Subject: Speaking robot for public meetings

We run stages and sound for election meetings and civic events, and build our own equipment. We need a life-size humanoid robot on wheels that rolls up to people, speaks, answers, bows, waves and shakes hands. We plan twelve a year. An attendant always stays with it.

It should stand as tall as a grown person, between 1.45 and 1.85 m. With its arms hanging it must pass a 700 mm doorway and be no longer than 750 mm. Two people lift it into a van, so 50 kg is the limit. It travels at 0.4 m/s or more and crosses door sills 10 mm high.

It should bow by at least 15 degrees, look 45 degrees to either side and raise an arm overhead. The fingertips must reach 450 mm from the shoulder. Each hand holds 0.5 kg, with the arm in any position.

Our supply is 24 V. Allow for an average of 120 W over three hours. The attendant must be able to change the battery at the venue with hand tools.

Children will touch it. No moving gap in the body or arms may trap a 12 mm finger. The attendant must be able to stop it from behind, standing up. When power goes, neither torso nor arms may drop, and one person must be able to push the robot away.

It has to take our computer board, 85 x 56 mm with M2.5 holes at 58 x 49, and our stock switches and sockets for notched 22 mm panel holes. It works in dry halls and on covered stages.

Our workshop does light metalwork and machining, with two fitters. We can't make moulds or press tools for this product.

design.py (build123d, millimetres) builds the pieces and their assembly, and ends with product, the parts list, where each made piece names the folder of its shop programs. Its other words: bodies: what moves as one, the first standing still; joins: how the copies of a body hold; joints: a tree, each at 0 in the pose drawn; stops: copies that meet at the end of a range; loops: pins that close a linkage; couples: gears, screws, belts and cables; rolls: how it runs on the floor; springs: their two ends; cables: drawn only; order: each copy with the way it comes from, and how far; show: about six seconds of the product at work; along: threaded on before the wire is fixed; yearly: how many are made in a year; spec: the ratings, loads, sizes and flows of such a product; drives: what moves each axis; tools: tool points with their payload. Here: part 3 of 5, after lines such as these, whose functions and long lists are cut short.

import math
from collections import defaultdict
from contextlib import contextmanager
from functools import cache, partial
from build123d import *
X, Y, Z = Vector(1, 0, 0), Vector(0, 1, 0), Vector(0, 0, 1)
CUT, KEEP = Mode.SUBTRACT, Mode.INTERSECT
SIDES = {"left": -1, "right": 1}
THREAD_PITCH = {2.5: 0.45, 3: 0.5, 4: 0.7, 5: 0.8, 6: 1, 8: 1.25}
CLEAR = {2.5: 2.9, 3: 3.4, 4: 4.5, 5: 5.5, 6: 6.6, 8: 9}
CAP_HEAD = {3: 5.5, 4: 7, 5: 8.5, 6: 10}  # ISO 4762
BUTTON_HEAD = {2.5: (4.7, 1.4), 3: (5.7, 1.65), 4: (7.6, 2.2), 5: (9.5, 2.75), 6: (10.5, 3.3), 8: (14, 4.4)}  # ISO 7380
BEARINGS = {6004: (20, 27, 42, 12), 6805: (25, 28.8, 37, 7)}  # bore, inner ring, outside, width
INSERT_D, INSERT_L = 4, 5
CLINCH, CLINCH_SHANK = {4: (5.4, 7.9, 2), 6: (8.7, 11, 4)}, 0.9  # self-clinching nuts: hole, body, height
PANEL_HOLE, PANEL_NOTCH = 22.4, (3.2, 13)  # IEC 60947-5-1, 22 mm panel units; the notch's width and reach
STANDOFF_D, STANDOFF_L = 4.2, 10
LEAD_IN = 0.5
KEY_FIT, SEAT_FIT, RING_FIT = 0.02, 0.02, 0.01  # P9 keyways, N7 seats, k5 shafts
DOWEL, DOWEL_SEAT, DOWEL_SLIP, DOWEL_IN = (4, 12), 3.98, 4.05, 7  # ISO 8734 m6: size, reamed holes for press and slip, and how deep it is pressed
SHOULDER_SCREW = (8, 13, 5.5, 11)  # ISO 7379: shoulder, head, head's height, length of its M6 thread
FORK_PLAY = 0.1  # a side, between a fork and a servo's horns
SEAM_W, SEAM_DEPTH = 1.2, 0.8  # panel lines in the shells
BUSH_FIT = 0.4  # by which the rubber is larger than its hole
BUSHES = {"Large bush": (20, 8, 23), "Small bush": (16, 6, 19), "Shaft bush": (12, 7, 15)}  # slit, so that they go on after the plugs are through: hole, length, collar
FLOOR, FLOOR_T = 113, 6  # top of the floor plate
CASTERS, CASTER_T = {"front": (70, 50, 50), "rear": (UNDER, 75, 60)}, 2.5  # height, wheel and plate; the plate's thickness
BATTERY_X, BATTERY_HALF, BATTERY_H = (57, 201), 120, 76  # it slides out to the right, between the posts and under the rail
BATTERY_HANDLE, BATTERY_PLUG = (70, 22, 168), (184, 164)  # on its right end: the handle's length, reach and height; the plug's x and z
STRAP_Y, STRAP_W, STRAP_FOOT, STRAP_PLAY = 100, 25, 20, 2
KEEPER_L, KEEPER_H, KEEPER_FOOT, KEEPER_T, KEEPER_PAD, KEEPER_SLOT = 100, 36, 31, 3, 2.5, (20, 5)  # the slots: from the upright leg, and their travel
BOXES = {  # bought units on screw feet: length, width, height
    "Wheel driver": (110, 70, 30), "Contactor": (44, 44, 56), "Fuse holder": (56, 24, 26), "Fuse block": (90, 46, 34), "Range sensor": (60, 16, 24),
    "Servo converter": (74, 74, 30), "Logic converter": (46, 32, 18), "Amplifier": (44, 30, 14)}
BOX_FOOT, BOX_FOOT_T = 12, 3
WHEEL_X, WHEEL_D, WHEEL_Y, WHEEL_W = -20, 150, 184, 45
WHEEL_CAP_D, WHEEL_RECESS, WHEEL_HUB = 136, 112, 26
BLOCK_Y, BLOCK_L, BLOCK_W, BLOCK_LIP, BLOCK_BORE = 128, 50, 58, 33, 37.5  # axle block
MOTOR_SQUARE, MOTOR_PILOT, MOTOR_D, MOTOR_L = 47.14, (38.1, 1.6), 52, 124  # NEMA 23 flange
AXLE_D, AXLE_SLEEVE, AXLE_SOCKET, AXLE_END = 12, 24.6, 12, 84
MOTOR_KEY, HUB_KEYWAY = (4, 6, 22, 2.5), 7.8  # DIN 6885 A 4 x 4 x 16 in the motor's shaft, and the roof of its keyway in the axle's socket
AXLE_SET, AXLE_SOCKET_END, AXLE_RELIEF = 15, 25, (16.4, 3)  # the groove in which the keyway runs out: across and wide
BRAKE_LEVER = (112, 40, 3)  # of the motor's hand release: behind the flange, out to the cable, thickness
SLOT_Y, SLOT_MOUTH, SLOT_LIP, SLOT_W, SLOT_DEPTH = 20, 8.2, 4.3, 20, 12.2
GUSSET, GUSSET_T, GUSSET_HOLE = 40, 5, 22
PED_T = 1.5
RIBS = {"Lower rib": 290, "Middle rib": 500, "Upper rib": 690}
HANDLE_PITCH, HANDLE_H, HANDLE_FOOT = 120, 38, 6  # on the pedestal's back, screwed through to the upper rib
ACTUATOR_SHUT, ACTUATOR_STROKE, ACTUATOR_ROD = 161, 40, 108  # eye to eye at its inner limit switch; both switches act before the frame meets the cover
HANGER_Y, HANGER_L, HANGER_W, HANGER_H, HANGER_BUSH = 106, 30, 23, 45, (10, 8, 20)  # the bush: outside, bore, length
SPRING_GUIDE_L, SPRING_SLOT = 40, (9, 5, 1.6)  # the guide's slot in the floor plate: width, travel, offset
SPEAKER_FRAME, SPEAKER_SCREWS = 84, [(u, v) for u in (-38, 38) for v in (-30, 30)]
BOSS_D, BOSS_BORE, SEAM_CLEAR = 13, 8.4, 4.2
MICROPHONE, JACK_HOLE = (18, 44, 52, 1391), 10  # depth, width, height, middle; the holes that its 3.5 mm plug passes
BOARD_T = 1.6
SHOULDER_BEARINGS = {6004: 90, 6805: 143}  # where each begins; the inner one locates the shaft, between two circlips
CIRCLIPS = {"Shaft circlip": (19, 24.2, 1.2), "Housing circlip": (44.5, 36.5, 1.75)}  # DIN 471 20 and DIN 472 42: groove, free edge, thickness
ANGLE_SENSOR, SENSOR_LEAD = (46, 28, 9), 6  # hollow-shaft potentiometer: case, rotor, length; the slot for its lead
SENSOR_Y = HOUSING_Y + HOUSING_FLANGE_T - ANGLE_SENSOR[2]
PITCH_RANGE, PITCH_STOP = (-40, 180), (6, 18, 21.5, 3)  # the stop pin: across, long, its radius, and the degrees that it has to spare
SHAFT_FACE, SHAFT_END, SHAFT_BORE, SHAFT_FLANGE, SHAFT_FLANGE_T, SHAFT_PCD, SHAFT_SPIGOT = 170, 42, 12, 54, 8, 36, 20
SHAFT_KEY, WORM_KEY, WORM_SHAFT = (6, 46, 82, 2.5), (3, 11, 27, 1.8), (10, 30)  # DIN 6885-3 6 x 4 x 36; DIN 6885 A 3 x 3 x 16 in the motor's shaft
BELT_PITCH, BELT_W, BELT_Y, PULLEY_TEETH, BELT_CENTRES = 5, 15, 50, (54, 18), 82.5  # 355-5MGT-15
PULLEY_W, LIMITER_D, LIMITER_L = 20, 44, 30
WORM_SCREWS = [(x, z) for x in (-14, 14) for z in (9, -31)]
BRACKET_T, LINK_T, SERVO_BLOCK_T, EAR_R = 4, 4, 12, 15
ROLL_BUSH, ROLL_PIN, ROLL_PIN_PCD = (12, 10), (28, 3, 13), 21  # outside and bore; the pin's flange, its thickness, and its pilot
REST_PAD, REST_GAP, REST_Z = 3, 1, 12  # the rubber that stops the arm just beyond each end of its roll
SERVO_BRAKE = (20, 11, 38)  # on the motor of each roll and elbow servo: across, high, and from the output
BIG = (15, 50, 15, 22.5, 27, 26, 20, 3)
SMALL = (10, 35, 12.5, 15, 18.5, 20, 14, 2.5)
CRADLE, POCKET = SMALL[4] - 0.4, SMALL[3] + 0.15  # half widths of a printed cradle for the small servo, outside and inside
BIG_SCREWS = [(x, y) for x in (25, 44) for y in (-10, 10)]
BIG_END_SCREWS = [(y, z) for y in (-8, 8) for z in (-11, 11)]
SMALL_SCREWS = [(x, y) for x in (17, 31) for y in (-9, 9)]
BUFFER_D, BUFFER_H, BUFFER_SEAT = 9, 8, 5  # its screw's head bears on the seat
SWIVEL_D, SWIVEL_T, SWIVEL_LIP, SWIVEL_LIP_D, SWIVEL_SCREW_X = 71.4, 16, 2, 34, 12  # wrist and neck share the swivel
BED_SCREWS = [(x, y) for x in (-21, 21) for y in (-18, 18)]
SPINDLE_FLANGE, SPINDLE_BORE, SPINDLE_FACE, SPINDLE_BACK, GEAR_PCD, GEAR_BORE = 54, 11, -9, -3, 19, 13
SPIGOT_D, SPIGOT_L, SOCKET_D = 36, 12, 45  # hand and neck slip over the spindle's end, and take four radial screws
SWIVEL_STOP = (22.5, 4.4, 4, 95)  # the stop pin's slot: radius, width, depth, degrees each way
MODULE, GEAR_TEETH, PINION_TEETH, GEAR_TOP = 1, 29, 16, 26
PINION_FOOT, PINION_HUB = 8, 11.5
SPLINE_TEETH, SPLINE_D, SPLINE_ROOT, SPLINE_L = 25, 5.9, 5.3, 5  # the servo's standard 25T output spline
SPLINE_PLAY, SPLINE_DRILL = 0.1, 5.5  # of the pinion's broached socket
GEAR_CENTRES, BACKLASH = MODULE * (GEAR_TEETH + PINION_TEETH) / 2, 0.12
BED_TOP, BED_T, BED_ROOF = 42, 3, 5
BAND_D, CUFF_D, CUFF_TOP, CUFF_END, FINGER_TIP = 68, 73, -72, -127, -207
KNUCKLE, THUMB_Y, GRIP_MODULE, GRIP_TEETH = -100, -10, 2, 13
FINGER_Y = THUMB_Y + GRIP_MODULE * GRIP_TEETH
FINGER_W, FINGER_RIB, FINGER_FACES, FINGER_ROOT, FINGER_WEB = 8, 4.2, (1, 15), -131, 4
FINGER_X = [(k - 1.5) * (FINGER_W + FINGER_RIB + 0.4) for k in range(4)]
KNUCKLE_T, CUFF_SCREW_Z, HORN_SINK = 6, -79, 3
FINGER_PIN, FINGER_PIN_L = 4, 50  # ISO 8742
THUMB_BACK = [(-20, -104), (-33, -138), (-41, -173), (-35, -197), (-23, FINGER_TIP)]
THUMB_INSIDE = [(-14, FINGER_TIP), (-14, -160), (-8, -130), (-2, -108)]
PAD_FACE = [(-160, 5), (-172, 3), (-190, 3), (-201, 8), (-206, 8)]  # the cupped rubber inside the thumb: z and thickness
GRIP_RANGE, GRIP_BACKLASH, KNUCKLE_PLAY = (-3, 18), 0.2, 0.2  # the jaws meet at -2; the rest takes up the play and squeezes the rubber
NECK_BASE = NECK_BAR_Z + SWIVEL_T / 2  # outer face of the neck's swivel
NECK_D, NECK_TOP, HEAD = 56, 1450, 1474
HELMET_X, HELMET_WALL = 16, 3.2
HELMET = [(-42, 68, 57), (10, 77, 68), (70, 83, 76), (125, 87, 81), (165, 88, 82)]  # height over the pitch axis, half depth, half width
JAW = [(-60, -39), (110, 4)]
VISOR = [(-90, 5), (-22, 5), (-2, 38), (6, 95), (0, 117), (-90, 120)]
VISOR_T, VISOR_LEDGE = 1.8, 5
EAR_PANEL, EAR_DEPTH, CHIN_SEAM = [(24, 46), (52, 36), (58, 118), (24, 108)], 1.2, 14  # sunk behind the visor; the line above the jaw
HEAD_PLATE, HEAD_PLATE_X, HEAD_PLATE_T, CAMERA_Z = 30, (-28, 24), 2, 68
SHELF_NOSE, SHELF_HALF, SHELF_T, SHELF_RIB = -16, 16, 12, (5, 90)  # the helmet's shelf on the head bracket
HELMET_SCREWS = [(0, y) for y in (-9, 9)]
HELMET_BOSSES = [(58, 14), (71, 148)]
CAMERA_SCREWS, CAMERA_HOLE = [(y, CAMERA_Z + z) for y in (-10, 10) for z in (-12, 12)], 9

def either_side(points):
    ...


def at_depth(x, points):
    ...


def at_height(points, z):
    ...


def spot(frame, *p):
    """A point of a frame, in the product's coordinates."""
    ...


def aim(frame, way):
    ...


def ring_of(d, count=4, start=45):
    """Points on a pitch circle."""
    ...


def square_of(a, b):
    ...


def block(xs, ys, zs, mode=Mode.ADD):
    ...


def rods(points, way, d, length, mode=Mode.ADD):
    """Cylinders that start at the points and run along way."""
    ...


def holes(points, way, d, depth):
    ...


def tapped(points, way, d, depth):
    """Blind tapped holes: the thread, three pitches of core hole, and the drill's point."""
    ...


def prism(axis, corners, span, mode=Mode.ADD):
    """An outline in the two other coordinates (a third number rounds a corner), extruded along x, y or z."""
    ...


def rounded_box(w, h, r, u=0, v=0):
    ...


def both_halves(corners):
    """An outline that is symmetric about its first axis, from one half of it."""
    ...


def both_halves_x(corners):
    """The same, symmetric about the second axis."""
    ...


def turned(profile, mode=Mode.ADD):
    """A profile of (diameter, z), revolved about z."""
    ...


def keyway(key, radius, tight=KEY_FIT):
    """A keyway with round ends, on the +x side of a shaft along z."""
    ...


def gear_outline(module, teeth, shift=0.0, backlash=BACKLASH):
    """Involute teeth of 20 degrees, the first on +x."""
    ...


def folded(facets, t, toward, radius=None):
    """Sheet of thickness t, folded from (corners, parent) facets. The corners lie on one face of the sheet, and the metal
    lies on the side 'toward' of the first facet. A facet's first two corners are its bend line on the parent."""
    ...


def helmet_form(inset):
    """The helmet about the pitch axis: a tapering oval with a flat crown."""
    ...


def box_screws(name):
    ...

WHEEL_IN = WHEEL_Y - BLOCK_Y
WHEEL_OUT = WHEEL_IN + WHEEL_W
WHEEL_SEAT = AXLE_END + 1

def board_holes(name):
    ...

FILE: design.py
SPINDLE_TOP, SPIGOT_END, SOCKET_Z = SWIVEL_T - 0.3, SPINDLE_FACE - SPIGOT_L, SPINDLE_FACE - SPIGOT_L / 2
SOCKET_WAYS = [Vector(*way) for way in ring_of(2)]


def spindle_profile():
    seat, pilot, c = BEARINGS[6805][0] + RING_FIT, GEAR_BORE - 0.02, LEAD_IN
    return [(SPIGOT_D - 2 * c, SPIGOT_END), (SPIGOT_D, SPIGOT_END + c), (SPIGOT_D, SPINDLE_FACE), (SPINDLE_FLANGE, SPINDLE_FACE),
            (SPINDLE_FLANGE, SPINDLE_BACK), (28.5, SPINDLE_BACK), (28.5, SWIVEL_LIP), (seat, SWIVEL_LIP), (seat, SPINDLE_TOP - c), (seat - 2 * c, SPINDLE_TOP),
            (pilot, SPINDLE_TOP), (pilot, SWIVEL_T + 2.7), (pilot - 0.6, SWIVEL_T + 3)]


@cache
def make_swivel_spindle():
    profile = spindle_profile()
    with BuildPart() as p:
        turned([(SPINDLE_BORE, SPIGOT_END + 1), (SPINDLE_BORE + 2, SPIGOT_END), *profile, (SPINDLE_BORE, profile[-1][1])])
        holes([(-SWIVEL_STOP[0], 0, SPINDLE_FACE)], Z, DOWEL_SEAT, SPINDLE_BACK - SPINDLE_FACE)
        tapped(at_height(ring_of(GEAR_PCD, 3, 0), SPINDLE_TOP), -Z, 3, 8)
        for way in SOCKET_WAYS:
            tapped([way * SPIGOT_D / 2 + Z * SOCKET_Z], -way, 3, 7)
    return p.part


@cache
def make_swivel_gear():
    with BuildPart() as p:
        prism("z", gear_outline(MODULE, GEAR_TEETH), (SWIVEL_T, GEAR_TOP))
        turned([(0, SWIVEL_T), (GEAR_BORE, SWIVEL_T), (GEAR_BORE, GEAR_TOP - LEAD_IN), (GEAR_BORE + 2 * LEAD_IN, GEAR_TOP), (0, GEAR_TOP)], CUT)
        holes(at_height(ring_of(GEAR_PCD, 3, 0), 0), Z, CLEAR[3], 40)
    return p.part


PINION_SOCKET, PINION_TEETH_Z, PINION_ENDS = BED_TOP - SPLINE_L, (SWIVEL_T + 1, GEAR_TOP + 1), (SWIVEL_T + 0.2, BED_TOP - 0.5)
PINION_FLOOR = PINION_SOCKET - 3  # of the drilled socket, with room for the broach's chips


def hexagon(across_flats):
    return ring_of(across_flats / math.cos(math.pi / 6), 6, 0)


def spline(play=0):
    tips, roots = ring_of(SPLINE_D + play, SPLINE_TEETH, 0), ring_of(SPLINE_ROOT + play, SPLINE_TEETH, 180 / SPLINE_TEETH)
    return [corner for tooth in zip(tips, roots) for corner in tooth]


@cache
def make_swivel_pinion():
    """It runs on a pin in the housing, and its splined socket slips over the servo's shaft."""
    (foot, top), socket = PINION_ENDS, SPLINE_DRILL
    with BuildPart() as p:
        prism("z", gear_outline(MODULE, PINION_TEETH), PINION_TEETH_Z)
        rods([(0, 0, foot)], Z, PINION_FOOT, 2)
        rods([(0, 0, GEAR_TOP)], Z, PINION_HUB, top - GEAR_TOP)
        turned([(0, foot), (DOWEL_SLIP, foot), (DOWEL_SLIP, PINION_FLOOR - 0.3 * (socket - DOWEL_SLIP)), (socket, PINION_FLOOR), (socket, top), (0, top)], CUT)
        prism("z", spline(SPLINE_PLAY), (PINION_SOCKET - 0.5, top), CUT)
    return p.part


BED_SERVO_SCREWS = [(GEAR_CENTRES - x, y) for x, y in SMALL_SCREWS]


@cache
def make_servo_bed():
    """Holds the bearings' outer rings down, and carries the servo over the gears. It is screwed down where the pinion puts it."""
    base, under = SWIVEL_T + BED_T, BED_TOP - BED_ROOF
    with BuildPart() as p:
        prism("z", [(-26, -23, 4), (26, -23, 4), (34.5, -8, 4), (34.5, 8, 4), (26, 23, 4), (-26, 23, 4)], (SWIVEL_T, base))
        for s in (-1, 1):
            block((-15, 15), (s * 18, s * 22), (base, BED_TOP))
        block((-15, 15), (-22, 22), (under, BED_TOP))
        prism("z", rounded_box(20, 26, 3, GEAR_CENTRES), (under, BED_TOP))
        holes([(0, 0, SWIVEL_T)], Z, 33, BED_T)
        holes([(GEAR_CENTRES, 0, SWIVEL_T)], Z, 20, BED_T)
        holes([(GEAR_CENTRES, 0, under)], Z, 13, BED_ROOF)
        holes(at_height(BED_SCREWS, SWIVEL_T), Z, CLEAR[3] + 0.4, BED_T)
        holes(at_height(BED_SERVO_SCREWS, under), Z, CLEAR[2.5], BED_ROOF)
    return p.part


# ================================================================ hand

PALM_SCREWS = [(THUMB_Y + y, KNUCKLE + x) for x, y in SMALL_SCREWS[:2]]


def spindle_socket(outside):
    """The hub that slips over the spindle's end, with a boss out to the wall for each screw."""
    bore, c = SPIGOT_D + 0.3, LEAD_IN
    rods([(0, 0, SPINDLE_FACE)], -Z, SOCKET_D, SPIGOT_L)
    for way in SOCKET_WAYS:
        rods([way * SPIGOT_D / 2 + Z * SOCKET_Z], way, 10, (outside - SPIGOT_D) / 2 - 1)
        holes([Z * SOCKET_Z], way, CLEAR[3], outside)
        holes([way * SOCKET_D / 2 + Z * SOCKET_Z], way, 6.4, outside)
    turned([(0, SPINDLE_FACE), (bore + 2 * c, SPINDLE_FACE), (bore, SPINDLE_FACE - c), (bore, SPIGOT_END), (0, SPIGOT_END)], CUT)


@cache
def make_palm_frame():
    """The black wrist band, with the cradle of the grip servo and the fingers' lug below it."""
    top, floor = SPINDLE_FACE, CUFF_TOP - 12
    with BuildPart() as p:
        turned([(0, top), (BAND_D - 2, top), (BAND_D, top - 1), (BAND_D, floor), (0, floor), (0, CUFF_TOP + 1), (BAND_D - 4.4, CUFF_TOP + 1), (BAND_D - 4.4, top - 3), (0, top - 3)])
        spindle_socket(BAND_D)
        for s in (-1, 1):
            block((s * CRADLE, s * 40), (-40, 40), (floor, CUFF_TOP - 4), CUT)
        block((-CRADLE, CRADLE), (THUMB_Y - 15, FINGER_Y + 6), (KNUCKLE + 12, CUFF_TOP + 8))
        prism("x", rounded_box(13, 26, 5, FINGER_Y, KNUCKLE + 7), (-CRADLE, CRADLE))
        block((-POCKET, POCKET), (THUMB_Y - SMALL[2] - 0.2, THUMB_Y + SMALL[2] + 0.2), (KNUCKLE, CUFF_TOP + 9), CUT)
        holes(at_depth(-CRADLE, PALM_SCREWS), X, CLEAR[2.5], 2 * CRADLE)
        holes([(-CRADLE, FINGER_Y, KNUCKLE)], X, FINGER_PIN, 2 * CRADLE)
        holes([(0, -BAND_D / 2, CUFF_SCREW_Z)], Y, INSERT_D, INSERT_L)
        holes([(0, -BAND_D / 2, CUFF_SCREW_Z)], Y, CLEAR[3], 9)
    return p.part


@cache
def make_cuff():
    """With its screw out, it slides up the wrist band and bares the grip's gears."""
    bore = BAND_D + 0.7
    with BuildPart() as p:
        turned([(bore, CUFF_TOP), (CUFF_D - 2, CUFF_TOP), (CUFF_D, CUFF_TOP - 1), (CUFF_D, CUFF_END + 1), (CUFF_D - 2, CUFF_END), (bore, CUFF_END)])
        prism("y", rounded_box(2 * (SMALL[4] + KNUCKLE_T + 1), 2 * (KNUCKLE + 6 - CUFF_END), 4, 0, CUFF_END), (-40, 0), CUT)  # way of the thumb
        holes([(-40, THUMB_Y, KNUCKLE)], X, 6, 80)
        holes([(0, -40, CUFF_SCREW_Z)], Y, CLEAR[3], 10)
    return p.part


def knuckles(y, toward, phase, arm):
    """Two toothed cheeks about the pivot at y, with their teeth toward the other pivot, and an arm of that outline on each."""
    c, s = math.cos(math.radians(phase)), math.sin(math.radians(phase))
    teeth = [(y + u * c - v * s, KNUCKLE + u * s + v * c) for u, v in gear_outline(GRIP_MODULE, GRIP_TEETH, backlash=GRIP_BACKLASH)]
    root = GRIP_MODULE * (GRIP_TEETH / 2 - 1.25)
    with BuildPart(mode=Mode.PRIVATE) as cheeks:
        for side in (-1, 1):
            span = sorted((side * (SMALL[4] + FORK_PLAY), side * (SMALL[4] + KNUCKLE_T)))
            prism("x", teeth, span)
        prism("x", [(y, KNUCKLE), (y + toward * 20, KNUCKLE + 24), (y + toward * 20, KNUCKLE - 24)], (-30, 30), KEEP)
        for side in (-1, 1):
            span = sorted((side * (SMALL[4] + FORK_PLAY), side * (SMALL[4] + KNUCKLE_T)))
            rods([(span[0], y, KNUCKLE)], X, 2 * root - 0.1, KNUCKLE_T - FORK_PLAY)
            prism("x", arm, span)
    return cheeks.part


@cache
def make_thumb():
    half = SMALL[4] + KNUCKLE_T
    with BuildPart() as p:
        with BuildSketch(Plane.YZ):
            with BuildLine():
                Spline(*THUMB_BACK)
                Polyline(THUMB_BACK[-1], *THUMB_INSIDE[:2])
                Spline(*THUMB_INSIDE[1:])
                Line(THUMB_INSIDE[-1], THUMB_BACK[0])
            make_face()
        extrude(amount=half, both=True)
        prism("y", rounded_box(2 * half + 0.2, 200, 8, 0, FINGER_TIP + 99.9), (-50, 10), KEEP)
        holes([(-SMALL[4] - FORK_PLAY, THUMB_Y, KNUCKLE)], X, 38, 2 * (SMALL[4] + FORK_PLAY))
        prism("x", [(-20, -112), (-29.5, -138), (-37, -173), (-31, -196), (-17, -200), (-17, -160), (-11.5, -130), (-9, -112)], (3 - half + 2.5, half - 5.5), CUT)  # hollow
        add(knuckles(THUMB_Y, 1, 0, [(THUMB_Y - 9, KNUCKLE), (THUMB_Y + 3, KNUCKLE), (THUMB_Y + 1, KNUCKLE - 25), (THUMB_Y - 15, KNUCKLE - 25)]))
        horn = [(THUMB_Y + u, KNUCKLE + v) for u, v in ring_of(SMALL[6])]
        holes(at_depth(-half, horn), X, CLEAR[2.5], 2 * half)
        for s in (-1, 1):
            holes(at_depth(s * half, horn), -s * X, 5.1, HORN_SINK)
    return p.part


@cache
def make_thumb_pad():
    """One of four rubber strips, whose lip keeps round things from slipping out; from x = 0."""
    y = THUMB_INSIDE[0][0]
    with BuildPart() as p:
        prism("x", [(y, PAD_FACE[0][0]), *[(y + t, z) for z, t in PAD_FACE], (y, PAD_FACE[-1][0])], (0, FINGER_W))
    return p.part

@cache
def make_finger_plate():
    """White comb whose four slots hold the black fingers."""
    half, (palm, back) = FINGER_X[-1] + FINGER_W / 2 + FINGER_RIB, FINGER_FACES
    middle, knuckle = (palm + back) / 2, SMALL[4] + KNUCKLE_T
    with BuildPart() as p:
        prism("x", [(palm + 0.5, FINGER_ROOT), (back - 0.5, FINGER_ROOT), (back - 0.5, FINGER_TIP + 1, 3), (palm + 0.5, FINGER_TIP + 1, 3)], (-half, half))
        for x in FINGER_X:
            block((x - FINGER_W / 2 - 0.1, x + FINGER_W / 2 + 0.1), (0, 20), (FINGER_TIP, FINGER_ROOT - 2), CUT)
        block((-half, half), (middle - FINGER_WEB / 2, middle + FINGER_WEB / 2), (FINGER_TIP + 6, FINGER_ROOT))
        prism("x", [(palm + 0.5, FINGER_ROOT), (back - 0.5, FINGER_ROOT), (back + 1, KNUCKLE - 18), (palm + 6, KNUCKLE - 18)], (-knuckle, knuckle))
        add(knuckles(FINGER_Y, -1, 180 + 180 / GRIP_TEETH, [(FINGER_Y + 5, KNUCKLE), (FINGER_Y - 5, KNUCKLE), (palm + 7, KNUCKLE - 22), (back, KNUCKLE - 22)]))
        block((-30, 30), (FINGER_Y + 5.5, 40), (KNUCKLE - 20, KNUCKLE + 20), CUT)
        holes([(-knuckle, FINGER_Y, KNUCKLE)], X, FINGER_PIN + KNUCKLE_PLAY, 2 * knuckle)
    return p.part


@cache
def make_finger():
    """Rubber, astride the comb's web; from x = 0."""
    (palm, back), top = FINGER_FACES, FINGER_ROOT - 2
    a, b = (palm + back - FINGER_WEB) / 2, (palm + back + FINGER_WEB) / 2
    with BuildPart() as p:
        prism("x", [(palm, top), (palm, FINGER_TIP, 3), (back, FINGER_TIP, 3), (back, top), (b, top), (b, FINGER_TIP + 6), (a, FINGER_TIP + 6), (a, top)], (0, FINGER_W))
    return p.part


# ================================================================ neck and head

NECK_PIVOT = NECK_BASE - HEAD  # the head's pitch axis, in the swivel's coordinates
NECK_SCREWS = [(y, NECK_PIVOT + x) for x, y in SMALL_SCREWS[:2]]


@cache
def make_neck():
    """In the swivel's coordinates: a black tube that ends in the cradle of the head servo, whose axis is x."""
    top, foot = NECK_BASE - NECK_TOP, SPINDLE_FACE
    with BuildPart() as p:
        turned([(0, foot), (NECK_D, foot), (NECK_D, top + 2), (NECK_D - 4, top), (0, top), (0, top + 3), (NECK_D - 5, top + 3), (NECK_D - 5, foot - 3), (0, foot - 3)])
        spindle_socket(NECK_D)
        block((-CRADLE, CRADLE), (-15, 15), (NECK_PIVOT + 12, NECK_PIVOT + SMALL[1]))
        block((-POCKET, POCKET), (-SMALL[2] - 0.2, SMALL[2] + 0.2), (NECK_PIVOT, NECK_PIVOT + SMALL[1] + 1), CUT)
        holes(at_depth(-CRADLE, NECK_SCREWS), X, CLEAR[2.5], 2 * CRADLE)
        holes([(0, 20.5, top)], Z, CAMERA_HOLE, 4)  # camera lead
    return p.part


@cache
def make_head_bracket():
    """About the pitch axis: cheeks on the servo's horns, a web that carries the helmet, and a leg for the camera."""
    g, (a, b), z = SMALL[4] + FORK_PLAY + HEAD_PLATE_T, HEAD_PLATE_X, HEAD_PLATE
    cheeks = [([(-11, s * g, z), (11, s * g, z), (11, s * g, -11, 9), (-11, s * g, -11, 9)], 0) for s in (-1, 1)]
    leg = ([(a, -15, z), (a, 15, z), (a, 15, CAMERA_Z + 18, 3), (a, -15, CAMERA_Z + 18, 3)], 0)
    web = both_halves([(a, 15, z), (a + 8, 15, z), (-11, 15, z), (-11, g, z), (11, g, z), (11, 15, z), (b, 15, z, 3)])
    with BuildPart() as p:
        add(folded([(web, -1), *cheeks, leg], HEAD_PLATE_T, -Z))
        holes([(u, -g, v) for u, v in ring_of(SMALL[6])], Y, CLEAR[2.5], 2 * g)
        holes(at_depth(a - 5, CAMERA_SCREWS), X, CLEAR[2.5], 10)
        holes([(a - 5, 0, CAMERA_Z)], X, CAMERA_HOLE, 10)
        holes(at_height(HELMET_SCREWS, z), -Z, CLINCH[4][0], HEAD_PLATE_T)
    return p.part


def visor_prism(inset):
    with BuildPart(mode=Mode.PRIVATE) as window:
        with BuildSketch(Plane.XZ) as s:
            Polygon(*VISOR, align=None)
            fillet([v for v in s.vertices() if v.X > VISOR[0][0]], 14)
            if inset:
                offset(amount=-inset)
        extrude(amount=100, both=True)
    return window.part


def helmet_half(keep, bosses):
    """One side of the seam, with its bosses inside the wall."""
    with BuildPart() as p:
        add(helmet_form(0))
        add(helmet_form(HELMET_WALL), mode=CUT)
        add(bosses & helmet_form(HELMET_WALL / 2))
        split(bisect_by=Plane.YZ.offset(HELMET_X), keep=keep)
        prism("y", [*JAW, (JAW[1][0], -80), (JAW[0][0], -80)], (-100, 100), CUT)
    return p.part


@cache
def make_helmet_front():
    seams = either_side(HELMET_BOSSES)
    with BuildPart() as bosses:
        for y, z in seams:
            block((HELMET_X - 10, HELMET_X + 1), (y - math.copysign(5, y), y + math.copysign(20, y)), (z - 5, z + 5))
    with BuildPart() as chin:
        prism("y", [*[(x, z + CHIN_SEAM) for x, z in JAW], *[(x, z + CHIN_SEAM + SEAM_W) for x, z in JAW[::-1]]], (-100, 100))
    with BuildPart() as p:
        add(helmet_half(Keep.BOTTOM, bosses.part))
        add(chin.part - helmet_form(SEAM_DEPTH), mode=CUT)
        add(visor_prism(VISOR_LEDGE), mode=CUT)
        add(visor_prism(0) - helmet_form(VISOR_T + 0.1), mode=CUT)  # rebate for the visor
        holes(at_depth(HELMET_X, seams), -X, INSERT_D, INSERT_L)
        holes(at_depth(HELMET_X, seams), -X, CLEAR[3], 8)
    return p.part


@cache
def make_helmet_back():
    seams = either_side(HELMET_BOSSES)
    with BuildPart() as bosses:
        for y, z in seams:
            block((HELMET_X - 1, HELMET_X + 70), (y - math.copysign(5.5, y), y + math.copysign(20, y)), (z - 5.5, z + 5.5))
    top, (rib_t, rib_top), rear = HEAD_PLATE + SHELF_T, SHELF_RIB, HELMET_X + HELMET[-1][1]
    with BuildPart() as shelf:
        block((SHELF_NOSE, rear), (-SHELF_HALF, SHELF_HALF), (HEAD_PLATE, top))
        prism("y", [(HELMET_X, top), (rear, top), (rear, rib_top)], (-rib_t / 2, rib_t / 2))
    with BuildPart() as ears:
        prism("y", [(*corner, 4) for corner in EAR_PANEL], (-100, 100))
    with BuildPart() as p:
        add(helmet_half(Keep.TOP, bosses.part))
        add(ears.part - helmet_form(EAR_DEPTH), mode=CUT)
        add(shelf.part & helmet_form(HELMET_WALL / 2))
        holes(at_depth(HELMET_X, seams), X, SEAM_CLEAR, 5)
        holes(at_depth(HELMET_X + 4, seams), X, 7, 100)
        holes(at_height(HELMET_SCREWS, HEAD_PLATE), Z, CLEAR[4], SHELF_T)
    return p.part


@cache
def make_visor():
    with BuildPart() as p:
        add(helmet_form(0) & visor_prism(0.3))
        add(helmet_form(VISOR_T), mode=CUT)
    return p.part


# ================================================================ bought parts, to their sizes

@cache
def make_screw(standard, d, length):
    with BuildPart() as p:
        shank = [(0, -length), (0.77 * d, -length), (d, 0.12 * d - length), (d, 0)]
        if standard == "ISO4762":
            top, head = d, [(CAP_HEAD[d], 0), (CAP_HEAD[d], 0.9 * d), (0.9 * CAP_HEAD[d], d)]
        elif standard == "ISO7380":
            across_head, top = BUTTON_HEAD[d]
            head = [(across_head, 0), (across_head, 0.15 * top), (0.9 * across_head, 0.4 * top), (0.41 * across_head, top)]
        else:
            top, head = 0, []
        turned([*shank, *head, (0, top)])
        prism("z", ring_of(0.62 * d, 6), (top - 0.4 * d, top), CUT)
    return p.part


@cache
def make_ring(outside, bore, start, end):
    with BuildPart() as p:
        turned([(bore, start), (outside, start), (outside, end), (bore, end)])
    return p.part


@cache
def make_bearing_ring(size, outer):
    bore, inner, outside, width = BEARINGS[size]
    with BuildPart() as p:
        if outer:
            turned([(inner + 0.1, 0.3), (outside - 5, 0.3), (outside - 5, 0), (outside, 0), (outside, width), (outside - 5, width), (outside - 5, width - 0.3), (inner + 0.1, width - 0.3)])
        else:
            turned([(bore, 0), (inner, 0), (inner, width), (bore, width)])
    return p.part


@cache
def make_nut(across_flats, d, height):
    with BuildPart() as p:
        prism("z", hexagon(across_flats), (0, height))
        holes([(0, 0, 0)], Z, d, height)
    return p.part


@cache
def make_clinch_nut(d):
    hole, body, height = CLINCH[d]
    with BuildPart() as p:
        turned([(d, -CLINCH_SHANK), (hole, -CLINCH_SHANK), (hole, 0), (body, 0), (body, height), (d, height)])
    return p.part


@cache
def make_slot_nut():
    """For slot 8; z = 0 is the profile's face, and the slot runs along x."""
    with BuildPart() as p:
        prism("x", both_halves_x([(3.8, -SLOT_DEPTH + 1.4), (6.7, -SLOT_LIP - 3), (6.7, -SLOT_LIP), (3.9, -SLOT_LIP), (3.9, -SLOT_LIP + 1.5)]), (-10, 10))
        holes([(0, 0, 0)], -Z, 6, SLOT_DEPTH)
    return p.part


@cache
def make_gusset():
    """Die-cast corner bracket: one leg on z = 0, the other on y = 0."""
    with BuildPart() as p:
        prism("x", [(0, 0), (GUSSET, 0), (GUSSET, GUSSET_T), (GUSSET_T, GUSSET), (0, GUSSET)], (-18, 18))
        block((-15, 15), (GUSSET_T, GUSSET), (GUSSET_T, GUSSET), CUT)
        holes([(0, GUSSET_HOLE, 0)], Z, CLEAR[6], GUSSET_T)
        holes([(0, 0, GUSSET_HOLE)], Y, CLEAR[6], GUSSET_T)
    return p.part


@cache
def make_key(key, radius, height):
    with BuildPart() as p:
        extrude(keyway(key, radius, 0), height)
    return p.part


@cache
def make_finger_pin():
    d, length, third = FINGER_PIN, FINGER_PIN_L, FINGER_PIN_L / 3
    with BuildPart() as p:  # the three ridges of its middle third drawn as a band
        turned([(0, 0), (d - 0.8, 0), (d, 0.4), (d, third), (d + 0.08, third + 2), (d + 0.08, 2 * third - 2), (d, 2 * third), (d, length - 0.4), (d - 0.8, length), (0, length)])
    return p.part


@cache
def make_shoulder_screw(length):
    d, head, high, thread = SHOULDER_SCREW
    with BuildPart() as p:
        turned([(0, high), (head, high), (head, 0), (d - 0.02, 0), (d - 0.02, -length), (6, -length), (6, -length - thread), (0, -length - thread)])
        prism("z", ring_of(4.6, 6), (high - 3.3, high), CUT)
    return p.part


@cache
def make_dowel(d, length):
    with BuildPart() as p:
        turned([(0, 0), (0.8 * d, 0), (d, 0.1 * d), (d, length - 0.1 * d), (0.8 * d, length), (0, length)])
    return p.part


@cache
def make_elbow_buffer():
    """Rubber on a steel core, from its foot along z."""
    with BuildPart() as p:
        turned([(CLEAR[3], 0), (BUFFER_D, 0), (BUFFER_D, BUFFER_H), (6, BUFFER_H), (6, BUFFER_SEAT), (CLEAR[3], BUFFER_SEAT)])
    return p.part


@cache
def make_thumb_screw():
    with BuildPart() as p:  # DIN 464 M4 x 8
        turned([(0, -8), (4, -8), (4, 0), (8, 0), (8, 6), (16, 6), (16, 9.5), (0, 9.5)])
    return p.part


def caster_sizes(which):
    height, wheel, plate = CASTERS[which]
    return height, wheel, plate, 0.36 * wheel, 0.2 * wheel  # and its trail and half width


@cache
def make_caster_plate(which):
    _, _, plate, _, _ = caster_sizes(which)
    with BuildPart() as p:
        prism("z", rounded_box(plate, plate, 4), (-CASTER_T, 0))
        rods([(0, 0, 0)], -Z, plate - 14, 6)
        rods([(0, 0, 0)], -Z, 8, 14)
        rods([(0, 0, -12.2)], -Z, 13, 2)
        holes(at_height(square_of(plate - 10, plate - 10), 0), -Z, CLEAR[4], CASTER_T)
    return p.part


@cache
def make_caster_fork(which):
    height, wheel, plate, trail, half = caster_sizes(which)
    axle = wheel / 2 - height
    with BuildPart() as p:
        prism("y", [(-half - 2, -6.1), (half + 8, -6.1), (trail + 7, axle - 7, 5), (trail - 7, axle - 7, 5)], (-half - 2.2, half + 2.2))
        block((-50, 60), (-half - 0.2, half + 0.2), (-12.1, -height), CUT)
        holes([(0, 0, 0)], -Z, 8.1, 13)
        rods([(trail, -half - 3, axle)], Y, 6, 2 * half + 6)
    return p.part


@cache
def make_caster_wheel(which):
    _, wheel, _, _, half = caster_sizes(which)
    with BuildPart() as p:
        turned([(6.1, -half), (wheel - 5, -half), (wheel, 2.5 - half), (wheel, half - 2.5), (wheel - 5, half), (6.1, half)])
    return p.part


@cache
def make_wheel():
    catch = WHEEL_OUT - 18
    with BuildPart() as p:
        turned([(AXLE_D, BLOCK_L), (WHEEL_HUB, BLOCK_L), (WHEEL_HUB, WHEEL_IN), (WHEEL_D, WHEEL_IN), (WHEEL_D, WHEEL_OUT - 2), (WHEEL_RECESS, WHEEL_OUT - 2), (WHEEL_RECESS, catch),
                (WHEEL_RECESS + 3, catch), (WHEEL_RECESS + 3, catch - 4), (WHEEL_RECESS, catch - 4), (WHEEL_RECESS, WHEEL_IN + 8), (WHEEL_HUB, WHEEL_IN + 8), (WHEEL_HUB, WHEEL_SEAT), (AXLE_D, WHEEL_SEAT)])
        fillet([e for e in p.edges().filter_by(GeomType.CIRCLE) if e.radius > WHEEL_D / 2 - 1], 6)
        block((0, AXLE_D / 2 + 1.8), (-2, 2), (BLOCK_L, WHEEL_SEAT), CUT)
    return p.part


@cache
def make_wheel_motor():
    behind, reach, t = BRAKE_LEVER
    with BuildPart() as p:
        prism("z", rounded_box(12, reach + 6, 3, 0, -reach / 2 - 3), (-behind - t / 2, t / 2 - behind))
        prism("z", rounded_box(56, 56, 4), (-6, 0))
        turned([(0, MOTOR_PILOT[1]), MOTOR_PILOT, (MOTOR_PILOT[0], 0), (MOTOR_D, 0), (MOTOR_D, -46), (48, -46), (48, -100), (44, -100), (44, -MOTOR_L), (0, -MOTOR_L)])
        holes(at_height(square_of(MOTOR_SQUARE, MOTOR_SQUARE), 0), -Z, CLEAR[4], 6)
        holes([(0, 0, 2)], -Z, AXLE_SOCKET + 0.1, 16)
    return p.part


@cache
def make_wheel_motor_shaft():
    with BuildPart() as p:
        rods([(0, 0, AXLE_SOCKET_END - 1)], -Z, AXLE_SOCKET - 0.02, AXLE_SOCKET_END + 12.9)
        extrude(keyway(MOTOR_KEY, AXLE_SOCKET / 2, 0), MOTOR_KEY[0])
    return p.part


@cache
def make_worm_shaft():
    """With its key on +x."""
    d, length = WORM_SHAFT
    with BuildPart() as p:
        rods([(0, 0, -19.9)], Z, d - 0.02, length + 19.9)
        extrude(keyway(WORM_KEY, d / 2, 0), WORM_KEY[0])
    return p.part


@cache
def make_worm_motor():
    """Its face is z = 0, and its can hangs along -y."""
    with BuildPart() as p:
        prism("z", rounded_box(40, 58, 4, 0, -11), (0, 35))
        rods([(0, -40, 17.5)], -Y, 31, 52)
        holes([(0, 0, 0)], Z, WORM_SHAFT[0] + 0.1, 20)
        holes(at_height(WORM_SCREWS, 0), Z, 4, 8)
    return p.part


def pulley_radius(teeth):
    return teeth * BELT_PITCH / 2 / math.pi - 0.57


def pulley_teeth(teeth, start, width):
    holes(at_height(ring_of(2 * pulley_radius(teeth) - 1.2, teeth, 180 / teeth), start), Z, 3, width)


@cache
def make_motor_pulley():
    """Flanged, from z = 0; its set screw lies along +x, over the key."""
    r, edge, bore = pulley_radius(PULLEY_TEETH[1]), (PULLEY_W - BELT_W) / 2 - 1, WORM_SHAFT[0]
    with BuildPart() as p:
        turned([(bore, 0), (2 * r + 6, 0), (2 * r + 6, edge), (2 * r, edge), (2 * r, PULLEY_W - edge), (2 * r + 6, PULLEY_W - edge), (2 * r + 6, PULLEY_W), (bore, PULLEY_W)])
        pulley_teeth(PULLEY_TEETH[1], edge, PULLEY_W - 2 * edge)
        block((0, bore / 2 + 1.4), (-WORM_KEY[0] / 2, WORM_KEY[0] / 2), (0, PULLEY_W), CUT)
        holes([(0, 0, PULLEY_W / 2)], X, 3, r)
    return p.part


LIMITER_SET = SHAFT_END + 3.5


@cache
def make_shoulder_pulley():
    """Without flanges, between the linings of a slip hub whose set screw lies along -x."""
    bore, start, width = BEARINGS[6004][0], BELT_Y - 1, BELT_W + 2
    with BuildPart() as p:  # its linings and disc springs left undrawn
        rods([(0, 0, start)], Z, 2 * pulley_radius(PULLEY_TEETH[0]), width)
        pulley_teeth(PULLEY_TEETH[0], start, width)
        rods([(0, 0, SHAFT_END)], Z, LIMITER_D, LIMITER_L)
        holes([(0, 0, SHAFT_END)], Z, bore, LIMITER_L)
        block((0, bore / 2 + 1.7), (-SHAFT_KEY[0] / 2, SHAFT_KEY[0] / 2), (SHAFT_END, SHAFT_END + LIMITER_L), CUT)
        holes([(0, 0, LIMITER_SET)], -X, 4, LIMITER_D)
    return p.part


@cache
def make_sensor_rotor():
    (_, d, length), bore = ANGLE_SENSOR, BEARINGS[6004][0]
    with BuildPart() as p:
        turned([(bore, SENSOR_Y), (d, SENSOR_Y), (d, SENSOR_Y + length), (bore, SENSOR_Y + length)])
        block((0, bore / 2 + 1.7), (-SHAFT_KEY[0] / 2, SHAFT_KEY[0] / 2), (SENSOR_Y, SENSOR_Y + length), CUT)
    return p.part


@cache
def make_circlip(name):
    (groove, edge, t), end = CIRCLIPS[name], SHOULDER_BEARINGS[6004]
    with BuildPart() as p:  # without its lugs
        turned([(groove, end - t), (edge, end - t), (edge, end), (groove, end)])
        block((0, 30), (-groove / 12, groove / 12), (end - t, end), CUT)
    return p.part


@cache
def make_rest_pad():
    with BuildPart() as p:
        turned([(0, 0), (10, 0), (8.4, -REST_PAD), (0, -REST_PAD)])
    return p.part


@cache
def make_belt():
    """Round both pulleys, the large one at the origin and the small one down y."""
    big, small = map(pulley_radius, PULLEY_TEETH)
    with BuildPart() as p:  # drawn without its teeth
        for out, mode in ((1.8, Mode.ADD), (0, CUT)):
            lean = math.asin((big - small) / BELT_CENTRES)
            a, b = [(s * (big + out) * math.cos(lean), -(big + out) * math.sin(lean)) for s in (1, -1)]
            c, d = [(s * (small + out) * math.cos(lean), -BELT_CENTRES - (small + out) * math.sin(lean)) for s in (-1, 1)]
            with BuildSketch():
                with BuildLine():
                    ThreePointArc(a, (0, big + out), b)
                    Line(b, c)
                    ThreePointArc(c, (0, -BELT_CENTRES - small - out), d)
                    Line(d, a)
                make_face()
            extrude(amount=BELT_W, mode=mode)
    return p.part


@cache
def make_actuator():
    """From its rear eye along z; the eye's pin runs along y."""
    with BuildPart() as p:
        prism("y", rounded_box(20, 30, 8, 0, 5), (-11.5, 11.5))
        prism("z", rounded_box(38, 72, 16, 0, -20), (32, 58))
        rods([(0, 0, 15)], Z, 20, 20)
        rods([(0, 0, 58)], Z, 28, 60)
        rods([(0, -37, 58)], Z, 36, 56)
        holes([(0, 0, ACTUATOR_SHUT - ACTUATOR_ROD)], Z, 20.1, ACTUATOR_ROD)
        holes([(0, -12, 0)], Y, 8.1, 24)
    return p.part


@cache
def make_actuator_rod():
    """Down from its eye."""
    with BuildPart() as p:
        rods([(0, 0, 0)], -Z, 20, ACTUATOR_ROD)
        prism("y", rounded_box(20, 20, 8), (-11.5, 11.5))
        holes([(0, -12, 0)], Y, 8.1, 24)
    return p.part


@cache
def make_servo_case(size, geared=False):
    """Its output turns about z, and its body lies along +x."""
    nose, tail, half, high, _, _, _, screw = size
    with BuildPart() as p:
        prism("z", rounded_box(nose + tail, 2 * half, 3, (tail - nose) / 2), (-high, high))
        holes([(0, 0, -high)], Z, 6.1, 12 if geared else 2 * high)
        for s in (-1, 1):
            holes(at_height(BIG_SCREWS if size == BIG else SMALL_SCREWS, s * high), -s * Z, screw, 6)
        if size == BIG:
            holes(at_depth(tail, BIG_END_SCREWS), -X, screw, 7)
    return p.part


@cache
def make_arm_servo():
    d, high, at = SERVO_BRAKE
    with BuildPart() as p:
        add(make_servo_case(BIG))
        rods([(at, 0, -BIG[3])], -Z, d, high)
    return p.part


@cache
def make_servo_horn(size):
    """Horn and idler, which turn as one."""
    _, _, _, high, face, horn, circle, screw = size
    with BuildPart() as p:
        turned(both_halves([(0, -face), (horn - 2 * LEAD_IN, -face), (horn, LEAD_IN - face), (horn, -high - 0.1), (6, -high - 0.1)]))
        holes(at_height(ring_of(circle), -face), Z, screw, 2 * face)
    return p.part


@cache
def make_servo_shaft():
    with BuildPart() as p:
        prism("z", spline(), (PINION_SOCKET, BED_TOP))
        rods([(0, 0, BED_TOP)], Z, 6, 11.9)
    return p.part


@cache
def make_bush(name):
    """Its collar lies on z = 0."""
    d, length, collar = BUSHES[name]
    with BuildPart() as p:
        turned([(d - 1, 1.2), (collar, 1.2), (collar, 0), (d + BUSH_FIT, 0), (d + BUSH_FIT, 1 - length), (d - 1, -length), (d - 2, -length), (d - 2, 0.7)])
    return p.part


@cache
def make_box(name):
    length, width, height = BOXES[name]
    with BuildPart() as p:
        prism("z", rounded_box(length, width, 3), (0, height))
        prism("z", rounded_box(length + 2 * BOX_FOOT, min(width, 22), 4), (0, BOX_FOOT_T))
        if "converter" in name or "driver" in name:
            for k in range(-int(width / 2 - 4) // 6 + 1, int(width / 2 - 4) // 6 + 1):
                block((-length, length), (6 * k - 1.5, 6 * k + 1.5), (height - 5, height), CUT)
        if "sensor" in name:
            holes([(s * 18, width / 2, height / 2) for s in (-1, 1)], -Y, 16, 1.5)
        holes(at_height(box_screws(name), 0), Z, CLEAR[4], BOX_FOOT_T)
    return p.part


@cache
def make_battery():
    with BuildPart() as p:
        prism("z", rounded_box(BATTERY_X[1] - BATTERY_X[0], 2 * BATTERY_HALF, 6, sum(BATTERY_X) / 2), (FLOOR, FLOOR + BATTERY_H))
        chamfer(p.faces().sort_by(Axis.Z)[-1].edges(), 3)
        (length, reach, z), x = BATTERY_HANDLE, sum(BATTERY_X) / 2
        for inset, mode in ((0, Mode.ADD), (4, CUT)):
            half, y = length / 2 - inset, BATTERY_HALF + reach - inset
            prism("z", [(x - half, BATTERY_HALF), (x + half, BATTERY_HALF), (x + half, y, 10 - inset), (x - half, y, 10 - inset)], (z - 8, z + 8), mode)
        prism("y", rounded_box(16, 20, 2, *BATTERY_PLUG), (BATTERY_HALF, BATTERY_HALF + 14))
    return p.part


@cache
def make_battery_pad():
    with BuildPart() as p:  # as sold; the keeper squeezes it by 0.5
        block((5 - KEEPER_L / 2, KEEPER_L / 2 - 5), (-KEEPER_PAD - 0.5, 0), (KEEPER_H - 2 - STRAP_W, KEEPER_H - 2))
    return p.part


@cache
def make_panel_unit(kind):
    """A 22 mm unit; z = 0 is the panel's face."""
    barrel = [(0, -42), (20, -42), (20, -14), (22, -14), (22, 0), (29, 0)]
    with BuildPart() as p:
        if kind == "stop":
            turned([*barrel, (29, 6), (18, 6), (18, 13), (40, 13), (40, 19), (32, 24), (0, 26)])
        else:
            turned([*barrel, (29, 4), (0, 4)])
        block((10, PANEL_NOTCH[1] - 0.3), (-1.5, 1.5), (0.2 - PED_T, 0))  # lug against turning
        if kind == "isolator":
            rods([(0, 0, 4)], Z, 14, 10)
            prism("z", rounded_box(46, 7, 3, 10), (10, 22))
        if kind == "socket":
            holes([(0, 0, 4)], -Z, 16, 12)
        if kind == "release":
            rods([(0, 0, 4)], Z, 8, 22)
            prism("z", rounded_box(14, 50, 5), (22, 34))
    return p.part


@cache
def make_handle():
    """A bridge along x, with its feet on z = 0."""
    feet = [(s * HANDLE_PITCH / 2, 0) for s in (-1, 1)]
    with BuildPart() as p:
        for out, height, mode in ((10, HANDLE_H, Mode.ADD), (-10, HANDLE_H - 9, CUT)):
            half = HANDLE_PITCH / 2 + out
            prism("y", both_halves_x([(half, 0), (half, height, 12 + out / 2)]), (-11, 11), mode)
        holes(at_height(feet, 0), Z, CLEAR[6], HANDLE_FOOT)
        holes(at_height(feet, HANDLE_FOOT), Z, 12, HANDLE_H)
    return p.part


@cache
def make_computer():
    with BuildPart() as p:
        prism("z", rounded_box(85, 56, 3, 10), (0, BOARD_T))
        for xs, ys, h in (((36, 54), (-25, -11), 16), ((36, 54), (-7, 7), 16), ((33, 54), (10, 26), 14), ((-25, 25), (22, 27), 8.5), ((-12, 6), (-6, 12), 9)):
            block(xs, ys, (BOARD_T, BOARD_T + h))
        holes(at_height(board_holes("Computer"), 0), Z, 2.7, BOARD_T)
    return p.part


@cache
def make_loudspeaker():
    with BuildPart() as p:
        prism("z", rounded_box(SPEAKER_FRAME, 70, 4), (-2, 0))
        turned([(0, 0), (66, 0), (66, -2), (36, -18), (44, -18), (44, -31), (0, -31)])
        turned([(0, 0), (60, 0), (20, -12), (0, -9)], CUT)
        holes(at_height(SPEAKER_SCREWS, 0), -Z, CLEAR[3], 2)
    return p.part


@cache
def make_microphone():
    depth, width, height, _ = MICROPHONE
    with BuildPart() as p:
        prism("z", rounded_box(width, height, 10), (0, depth))
        fillet(p.faces().sort_by(Axis.Z)[-1].edges(), 5)
    return p.part


@cache
def make_camera():
    with BuildPart() as p:
        block((-16, 16), (-16, 16), (0, 7))
        rods([(0, 0, 7)], Z, 14, 15)
        holes([(y, z - CAMERA_Z, 0) for y, z in CAMERA_SCREWS], Z, 2.5, 6)
    return p.part


# ================================================================ where each copy stands, on which body, and when it goes in

places, shapes, pieces = defaultdict(list), {}, {}
bodies = defaultdict(list, base=[])
joins, joints, couples, drives, loops, tools, springs, stops = ([] for _ in range(8))
benches = [[]]
HERE = Location()


def facing(at, way, x=None):
    return Plane(Vector(at), x_dir=x, z_dir=way).location


def made(name, material, finish):
    folder = name.lower().replace(" ", "_")
    pieces[name] = {"folder": folder, "material": material, "finish": finish}


def bought(name, what, finish=None, grams=None, threads=None, material=None):
    extra = {"finish": finish, "grams": grams, "threads": threads, "material": material}
    pieces[name] = {"bought": what, **{k: v for k, v in extra.items() if v}}


def threads_at(points, way, d, depth, male=False, pitch=None):
    return [{"male": male, "d": d, "pitch": pitch or THREAD_PITCH[d], "from": list(Vector(p)), "to": list(Vector(p) + way * depth)} for p in points]


def lay(name, body, *locations):
    """Adds copies to a body, and gives their names."""
    names = [f"{name}-{len(places[name]) + k + 1}" for k in range(len(locations))]
    places[name] += locations
    bodies[body] += names
    return names


def step(names, way=None, travel=0):
    benches[-1].append({"put": names, **({"from": list(way), "travel": travel} if way else {})})


def put(name, body, locations, way=None, travel=0):
    """Adds copies, which come in from 'way' in one step."""
    names = lay(name, body, *(locations if isinstance(locations, list) else [locations]))
    step(names, way, travel)
    return names if isinstance(locations, list) else names[0]


@contextmanager
def aside(name, way, travel):
    """What is put within is built on the bench, and comes in as one."""
    benches.append([])
    yield
    steps = benches.pop()
    benches[-1].append({"group": name, "steps": steps})
    step(["@" + name], way, travel)


SCREW_KINDS = {"cap": ("Cap screw", "ISO4762"), "button": ("Button screw", "ISO7380"), "set": ("Set screw", "ISO4026")}


def screws(kind, d, length, body, frame, points, way, travel=None, locked=True):
    """Screws whose heads bear at the points and look along way, both in the frame. Those of frame and drives have a locking patch (DIN 267-28)."""
    title, standard = SCREW_KINDS[kind]
    name = f"{title} M{d}x{length}" + ", thread lock" * locked
    bought(name, f"{standard} M{d}x{length}", "blackened steel")
    shapes[name] = (standard, d, length)
    return put(name, body, [frame * facing(p, way) for p in points], aim(frame, way), travel or length + 2)


cover_screws = partial(screws, "button", locked=False)  # covers and electric units, which come off for service


def inserts(owner, body, frame, points, way):
    for name in put("Insert", body, [frame * facing(p, way) for p in points], aim(frame, way), INSERT_L + 1):
        joins.append([name, owner, "press"])  # knurled, and melted in


def clinch_nuts(d, owner, body, frame, points, way):
    joins.extend([nut, owner, "press"] for nut in put(f"Clinch nut M{d}", body, [frame * facing(p, way) for p in points], aim(frame, way), 3))


def bushes(name, owner, body, frame, points, way):
    joins.extend([bush, owner, "press"] for bush in put(name, body, [frame * facing(p, way) for p in points], aim(frame, way), BUSHES[name][1] + 1))


def dowels(owner, body, frame, points, way):
    """Presses dowels into the faces at the points."""
    joins.extend([dowel, owner, "press"] for dowel in put("Dowel", body, [frame * facing(Vector(p) - way * DOWEL_IN, way) for p in points], aim(frame, way), DOWEL_IN + 2))


def bearing(size, fixed, turning, at, way, travel, housing):
    """Presses a ball bearing into its housing, and gives the name of its inner ring."""
    outer, inner = lay(f"Bearing {size} outer", fixed, at) + lay(f"Bearing {size} inner", turning, at)
    step([outer, inner], way, travel)
    joins.append([outer, housing, "press"])
    return inner


def unit(parts, way=None, travel=0):
    """The fixed and moving parts of a bought unit, (name, body, location) each, in one step."""
    names = [lay(*part)[0] for part in parts]
    step(names, way, travel)
    return names


def hinge(name, on, moves, frame, at, axis, span=None, **more):
    joints.append({"name": name, "type": "hinge", "on": on, "moves": moves, "at": list(spot(frame, at)), "axis": list(aim(frame, axis)), **({"range": span} if span else {}), **more})


def drive(joint, by, rated, peak, speed, brake=False):
    drives.append({"joint": joint, "by": by, "rated": rated, "peak": peak, "speed": speed, "brake": brake})


def about(at, x=0, y=0, z=0):
    return Pos(at) * Rot(x, y, z) * Pos(at).inverse()


WHITE, BLACK, BARE, ANODISED = "#f2efea paint", "black paint", "aluminium", "black anodised"
SHEET, PLATE = "aluminium 5052-H32", "aluminium 6061-T6"
for name, material, finish in [
        ("Floor plate", PLATE, BARE), ("Deck", PLATE, BLACK), ("Corner post", PLATE, BARE), ("Side post", PLATE, BARE), ("Tail post", PLATE, BARE), ("Side rail", "aluminium 6063-T6", BLACK),
        ("Front cover", SHEET, BLACK), ("Rear cover", SHEET, BLACK), ("Left side panel", SHEET, "#d8d5ce paint"), ("Right side panel", SHEET, "#d8d5ce paint"),
        ("Caster tongue", "mild steel S235", "zinc steel"), ("Axle beam", PLATE, BARE), ("Axle hanger", PLATE, BARE), ("Axle spring", "spring steel", "zinc steel"),
        ("Battery strap", SHEET, BARE), ("Battery keeper", SHEET, BARE), ("Axle block", PLATE, BARE), ("Bearing retainer", SHEET, BARE), ("Axle", "steel C45", "steel"),
        ("Wheel cap", "PA12", "#f2efea plastic"), ("Column", "aluminium 6063-T6", BARE), ("Column cap", PLATE, BARE), ("Pedestal front", SHEET, WHITE), ("Left pedestal side", SHEET, WHITE), ("Right pedestal side", SHEET, WHITE),
        ("Pedestal back", SHEET, WHITE), *[(name, SHEET, BARE) for name in RIBS], ("Foot cleat", SHEET, BARE), ("Waist cheek", PLATE, ANODISED), ("Waist hub", PLATE, ANODISED), ("Waist shaft", "steel C45", "steel"),
        ("Actuator clevis", "mild steel S235", "zinc steel"), *[(f"{side.title()} waist cover", "PA12", "black plastic") for side in SIDES], ("Frame side", PLATE, BARE), ("Hub bar", PLATE, BARE), ("Cross bar", PLATE, BARE),
        ("Electronics tray", SHEET, BARE), ("Joint board", "FR4", "green plastic"), ("Servo bus board", "FR4", "green plastic"),
        ("Chest shell", "PA12", WHITE), ("Abdomen shell", "PA12", WHITE), ("Upper back shell", "PA12", WHITE), ("Lower back shell", "PA12", WHITE), ("Speaker grille", "PA12", "#1d1a1c plastic"), ("Collar", "PA12", WHITE),
        ("Shoulder housing", PLATE, BARE), ("Shoulder shaft", "steel C45", "steel"), ("Motor plate", SHEET, BARE), ("Shoulder shield", SHEET, BLACK),
        ("Shoulder bracket", SHEET, BARE), ("Servo block", PLATE, BARE), ("Roll pin", "steel C45", "steel"), *[(f"{end} arm link", SHEET, ANODISED) for end in ("Front", "Rear")],
        ("Left shoulder cap", "PA12", WHITE), ("Right shoulder cap", "PA12", WHITE), ("Elbow cover", "PA12", "black plastic"),
        *[(name, "rubber", "#f2efea rubber") for name in ("Shoulder flap", "Elbow gaiter")],
        ("Forearm plate", SHEET, ANODISED), ("Forearm sleeve", "ABS", "#f2efea plastic"), ("Swivel housing", PLATE, BARE), ("Swivel spindle", PLATE, BARE),
        ("Swivel gear", "brass C360", "brass"), ("Swivel pinion", "steel C45", "steel"), ("Servo bed", "PA12", "#e6e2d6 plastic"), ("Palm frame", "PA12", "black plastic"), ("Cuff", "PA12", WHITE),
        ("Thumb", "PA12", "#f2efea plastic"), ("Thumb pad", "rubber", "#dcd9d2 rubber"), ("Finger plate", "PA12", "#f2efea plastic"), ("Finger", "rubber", "black rubber"), ("Neck", "PA12", "black plastic"), ("Head bracket", SHEET, BARE),
        ("Helmet front", "PA12", WHITE), ("Helmet back", "PA12", WHITE)]:
    made(name, material, finish)
made("Visor", "resin", "#161417 plastic")  # smoked and polished: dark from outside, and the camera looks through it

for size in BEARINGS:
    for ring in ("outer", "inner"):
        bought(f"Bearing {size} {ring}", f"BEARING {size}")
bought("Insert", f"INSERT M3x{INSERT_L}")
for d in CLINCH:
    bought(f"Clinch nut M{d}", f"CLINCH M{d}")
bought("Board standoff", f"STANDOFF M3x{STANDOFF_L}")
bought("Computer standoff", f"STANDOFF M2.5x{STANDOFF_L}")
bought("Slot nut", "slot nut M6 for slot 8, with a spring ball that keeps it in place", "zinc steel", 9, threads_at([(0, 0, 1.5 - SLOT_LIP)], -Z, 6, 8), "steel")
bought("Gusset", "die-cast corner bracket 40 x 40 for slot 8", BARE, 40)
bought("Axle key", "parallel key DIN 6885 A 4 x 4 x 20", "steel", 2.4)
bought("Pulley key", "parallel key DIN 6885-3 A 6 x 4 x 36", "steel", 6.5)
bought("Pitch stop pin", "hardened dowel pin ISO 8734 {} x {}".format(*PITCH_STOP), "steel", 4, material="steel")
for name, what, grams in (("Shaft circlip", "circlip DIN 471 20 x 1.2", 1.3), ("Housing circlip", "circlip DIN 472 42 x 1.75", 5.4)):
    bought(name, what, "blackened steel", grams, material="spring steel")
pieces["Housing circlip"]["flexible"] = True
bought("Roll bearing", "plain bearing bush {1} x {0} x {2}, self-lubricating polymer".format(*ROLL_BUSH, LINK_T), "dark grey plastic", 0.2)
bought("Rest pad", f"FOOT 10x{REST_PAD}")

bought("Wheel washer", "washer DIN 440 M5 5.5 x 18 x 2", "zinc steel", 3.6)
bought("Waist shim", "shim ring DIN 988 20 x 28 x 2", "steel", 4.7)  # its thickness is picked at assembly, to take up the end play
for name, length in (("Clevis bolt", 30), ("Spring guide, thread lock", SPRING_GUIDE_L)):
    bought(name, f"shoulder screw ISO 7379 8 x {length} M6", "blackened steel", round(7 + 0.4 * length), threads_at([(0, 0, -length)], -Z, 6, SHOULDER_SCREW[3], True), "steel")
bought("Thumb screw", "knurled screw DIN 464 M4 x 8", "zinc steel", 8, threads_at([(0, 0, 0)], -Z, 4, 8, True), "steel")
bought("Dowel", "hardened dowel pin ISO 8734 {} x {}".format(*DOWEL), "steel", 1.2, material="steel")
bought("Elbow buffer", f"screw-on rubber buffer {BUFFER_D} x {BUFFER_H} with steel core, for M3", "black rubber", 1, material="rubber")
bought("Hanger bearing", "plain bearing bush {1} x {0} x {2}, self-lubricating polymer".format(*HANGER_BUSH), "dark grey plastic", 0.8)
bought("Handle", f"bridge handle, glass-filled nylon, holes at {HANDLE_PITCH} for M6", "#f2efea plastic", 45)
bought("Clevis nut", "ISO7040 M6")
bought("Finger pin", f"grooved pin ISO 8742 {FINGER_PIN} x {FINGER_PIN_L}", "steel", 5, material="steel")
for which, (height, wheel, _) in CASTERS.items():
    for part, finish, share in (("plate", "zinc steel", 1), ("fork", "zinc steel", 1.5), ("wheel", "black rubber", 1.5)):
        bought(f"{which.title()} caster {part}", f"swivel castor with ball race, wheel {wheel}, height {height}, 60 kg", finish, round(share * wheel ** 2 / 60))
bought("Wheel", "rubber-tyred wheel 150 x 45, bore 12 with keyway, 80 kg", "#1c1d20 rubber", 720)
WHEEL_MOTOR = "brushless planetary gear motor 24 V 60 W, 50:1, 64 rpm, 7 N m, 14 N m peak, keyed shaft 12, with encoder and spring-applied brake 0.25 N m, whose hand release lever has a monitoring switch"
bought("Wheel motor", WHEEL_MOTOR, "dark grey paint", 1150)
bought("Wheel motor shaft", WHEEL_MOTOR, "steel", 34)
WORM_MOTOR = "self-locking worm gear motor 24 V 25 W, 290:1, 24 rpm, 4.5 N m, 7 N m stall, keyed shaft 10, with suppressor"
bought("Shoulder motor", WORM_MOTOR, "zinc steel", 360, threads_at(at_height(WORM_SCREWS, 0), Z, 4, 8))
bought("Shoulder motor shaft", WORM_MOTOR, "steel", 31)
ANGLE_POT = "hollow-shaft potentiometer 5 k, 340 degrees, bore 20 with keyway, at mid-track with the keyway toward its lead"
bought("Shoulder potentiometer", ANGLE_POT, "black plastic", 18)
bought("Shoulder potentiometer rotor", ANGLE_POT, "black plastic", 4)
bought("Shoulder pulley", "timing pulley 5MGT, 54 teeth, 15 wide, on a friction torque limiter set to 18 N m, bore 20 with keyway", BARE, 420, threads_at([(-10, 0, LIMITER_SET)], -X, 4, 12))
bought("Motor pulley", "steel timing pulley 5MGT, 18 teeth, 15 wide, flanged, bore 10 with keyway", "blackened steel", 75, threads_at([(6.4, 0, PULLEY_W / 2)], X, 3, 7))
bought("Belt", "toothed belt 355-5MGT-15, 5 mm pitch", "black rubber", 21, material="rubber")
ACTUATOR = f"self-locking lead screw linear actuator 24 V 40 W, 750 N, {ACTUATOR_STROKE} stroke, {ACTUATOR_SHUT} retracted, 20 mm/s, with potentiometer and limit switches"
bought("Waist actuator", ACTUATOR, BARE, 720)
bought("Waist actuator rod", ACTUATOR, "chrome", 110)
BIG_SERVO = "steel-gear bus servo 65 x 30 x 45, 12 V 40 W, 357:1, 16 N m stall, with magnetic encoder and a plug for 5 A, and spring-applied brake 0.03 N m, 2 W, on its motor"
SMALL_SERVO = "metal-gear bus servo 45 x 25 x 30, 12 V 10 W, 345:1, 2.9 N m stall, with magnetic encoder and two plugs for 3 A"
GRIP_SERVO = "steel-gear bus servo 45 x 25 x 30, 12 V 25 W, 345:1, 1.6 N m rated, 4.9 N m stall, with magnetic encoder and a plug for 3 A"
servo_threads = lambda size, points: [t for s in (-1, 1) for t in threads_at(at_height(points, s * size[3]), -s * Z, size[7], 6)]
horn_threads = lambda size: [t for s in (-1, 1) for t in threads_at(at_height(ring_of(size[6]), s * size[4]), -s * Z, size[7], size[4] - size[3] - 0.1)]
bought("Arm servo", BIG_SERVO, ANODISED, 190, servo_threads(BIG, BIG_SCREWS) + threads_at(at_depth(BIG[1], BIG_END_SCREWS), -X, 3, 7))
bought("Arm servo horn", BIG_SERVO, ANODISED, 15, horn_threads(BIG))
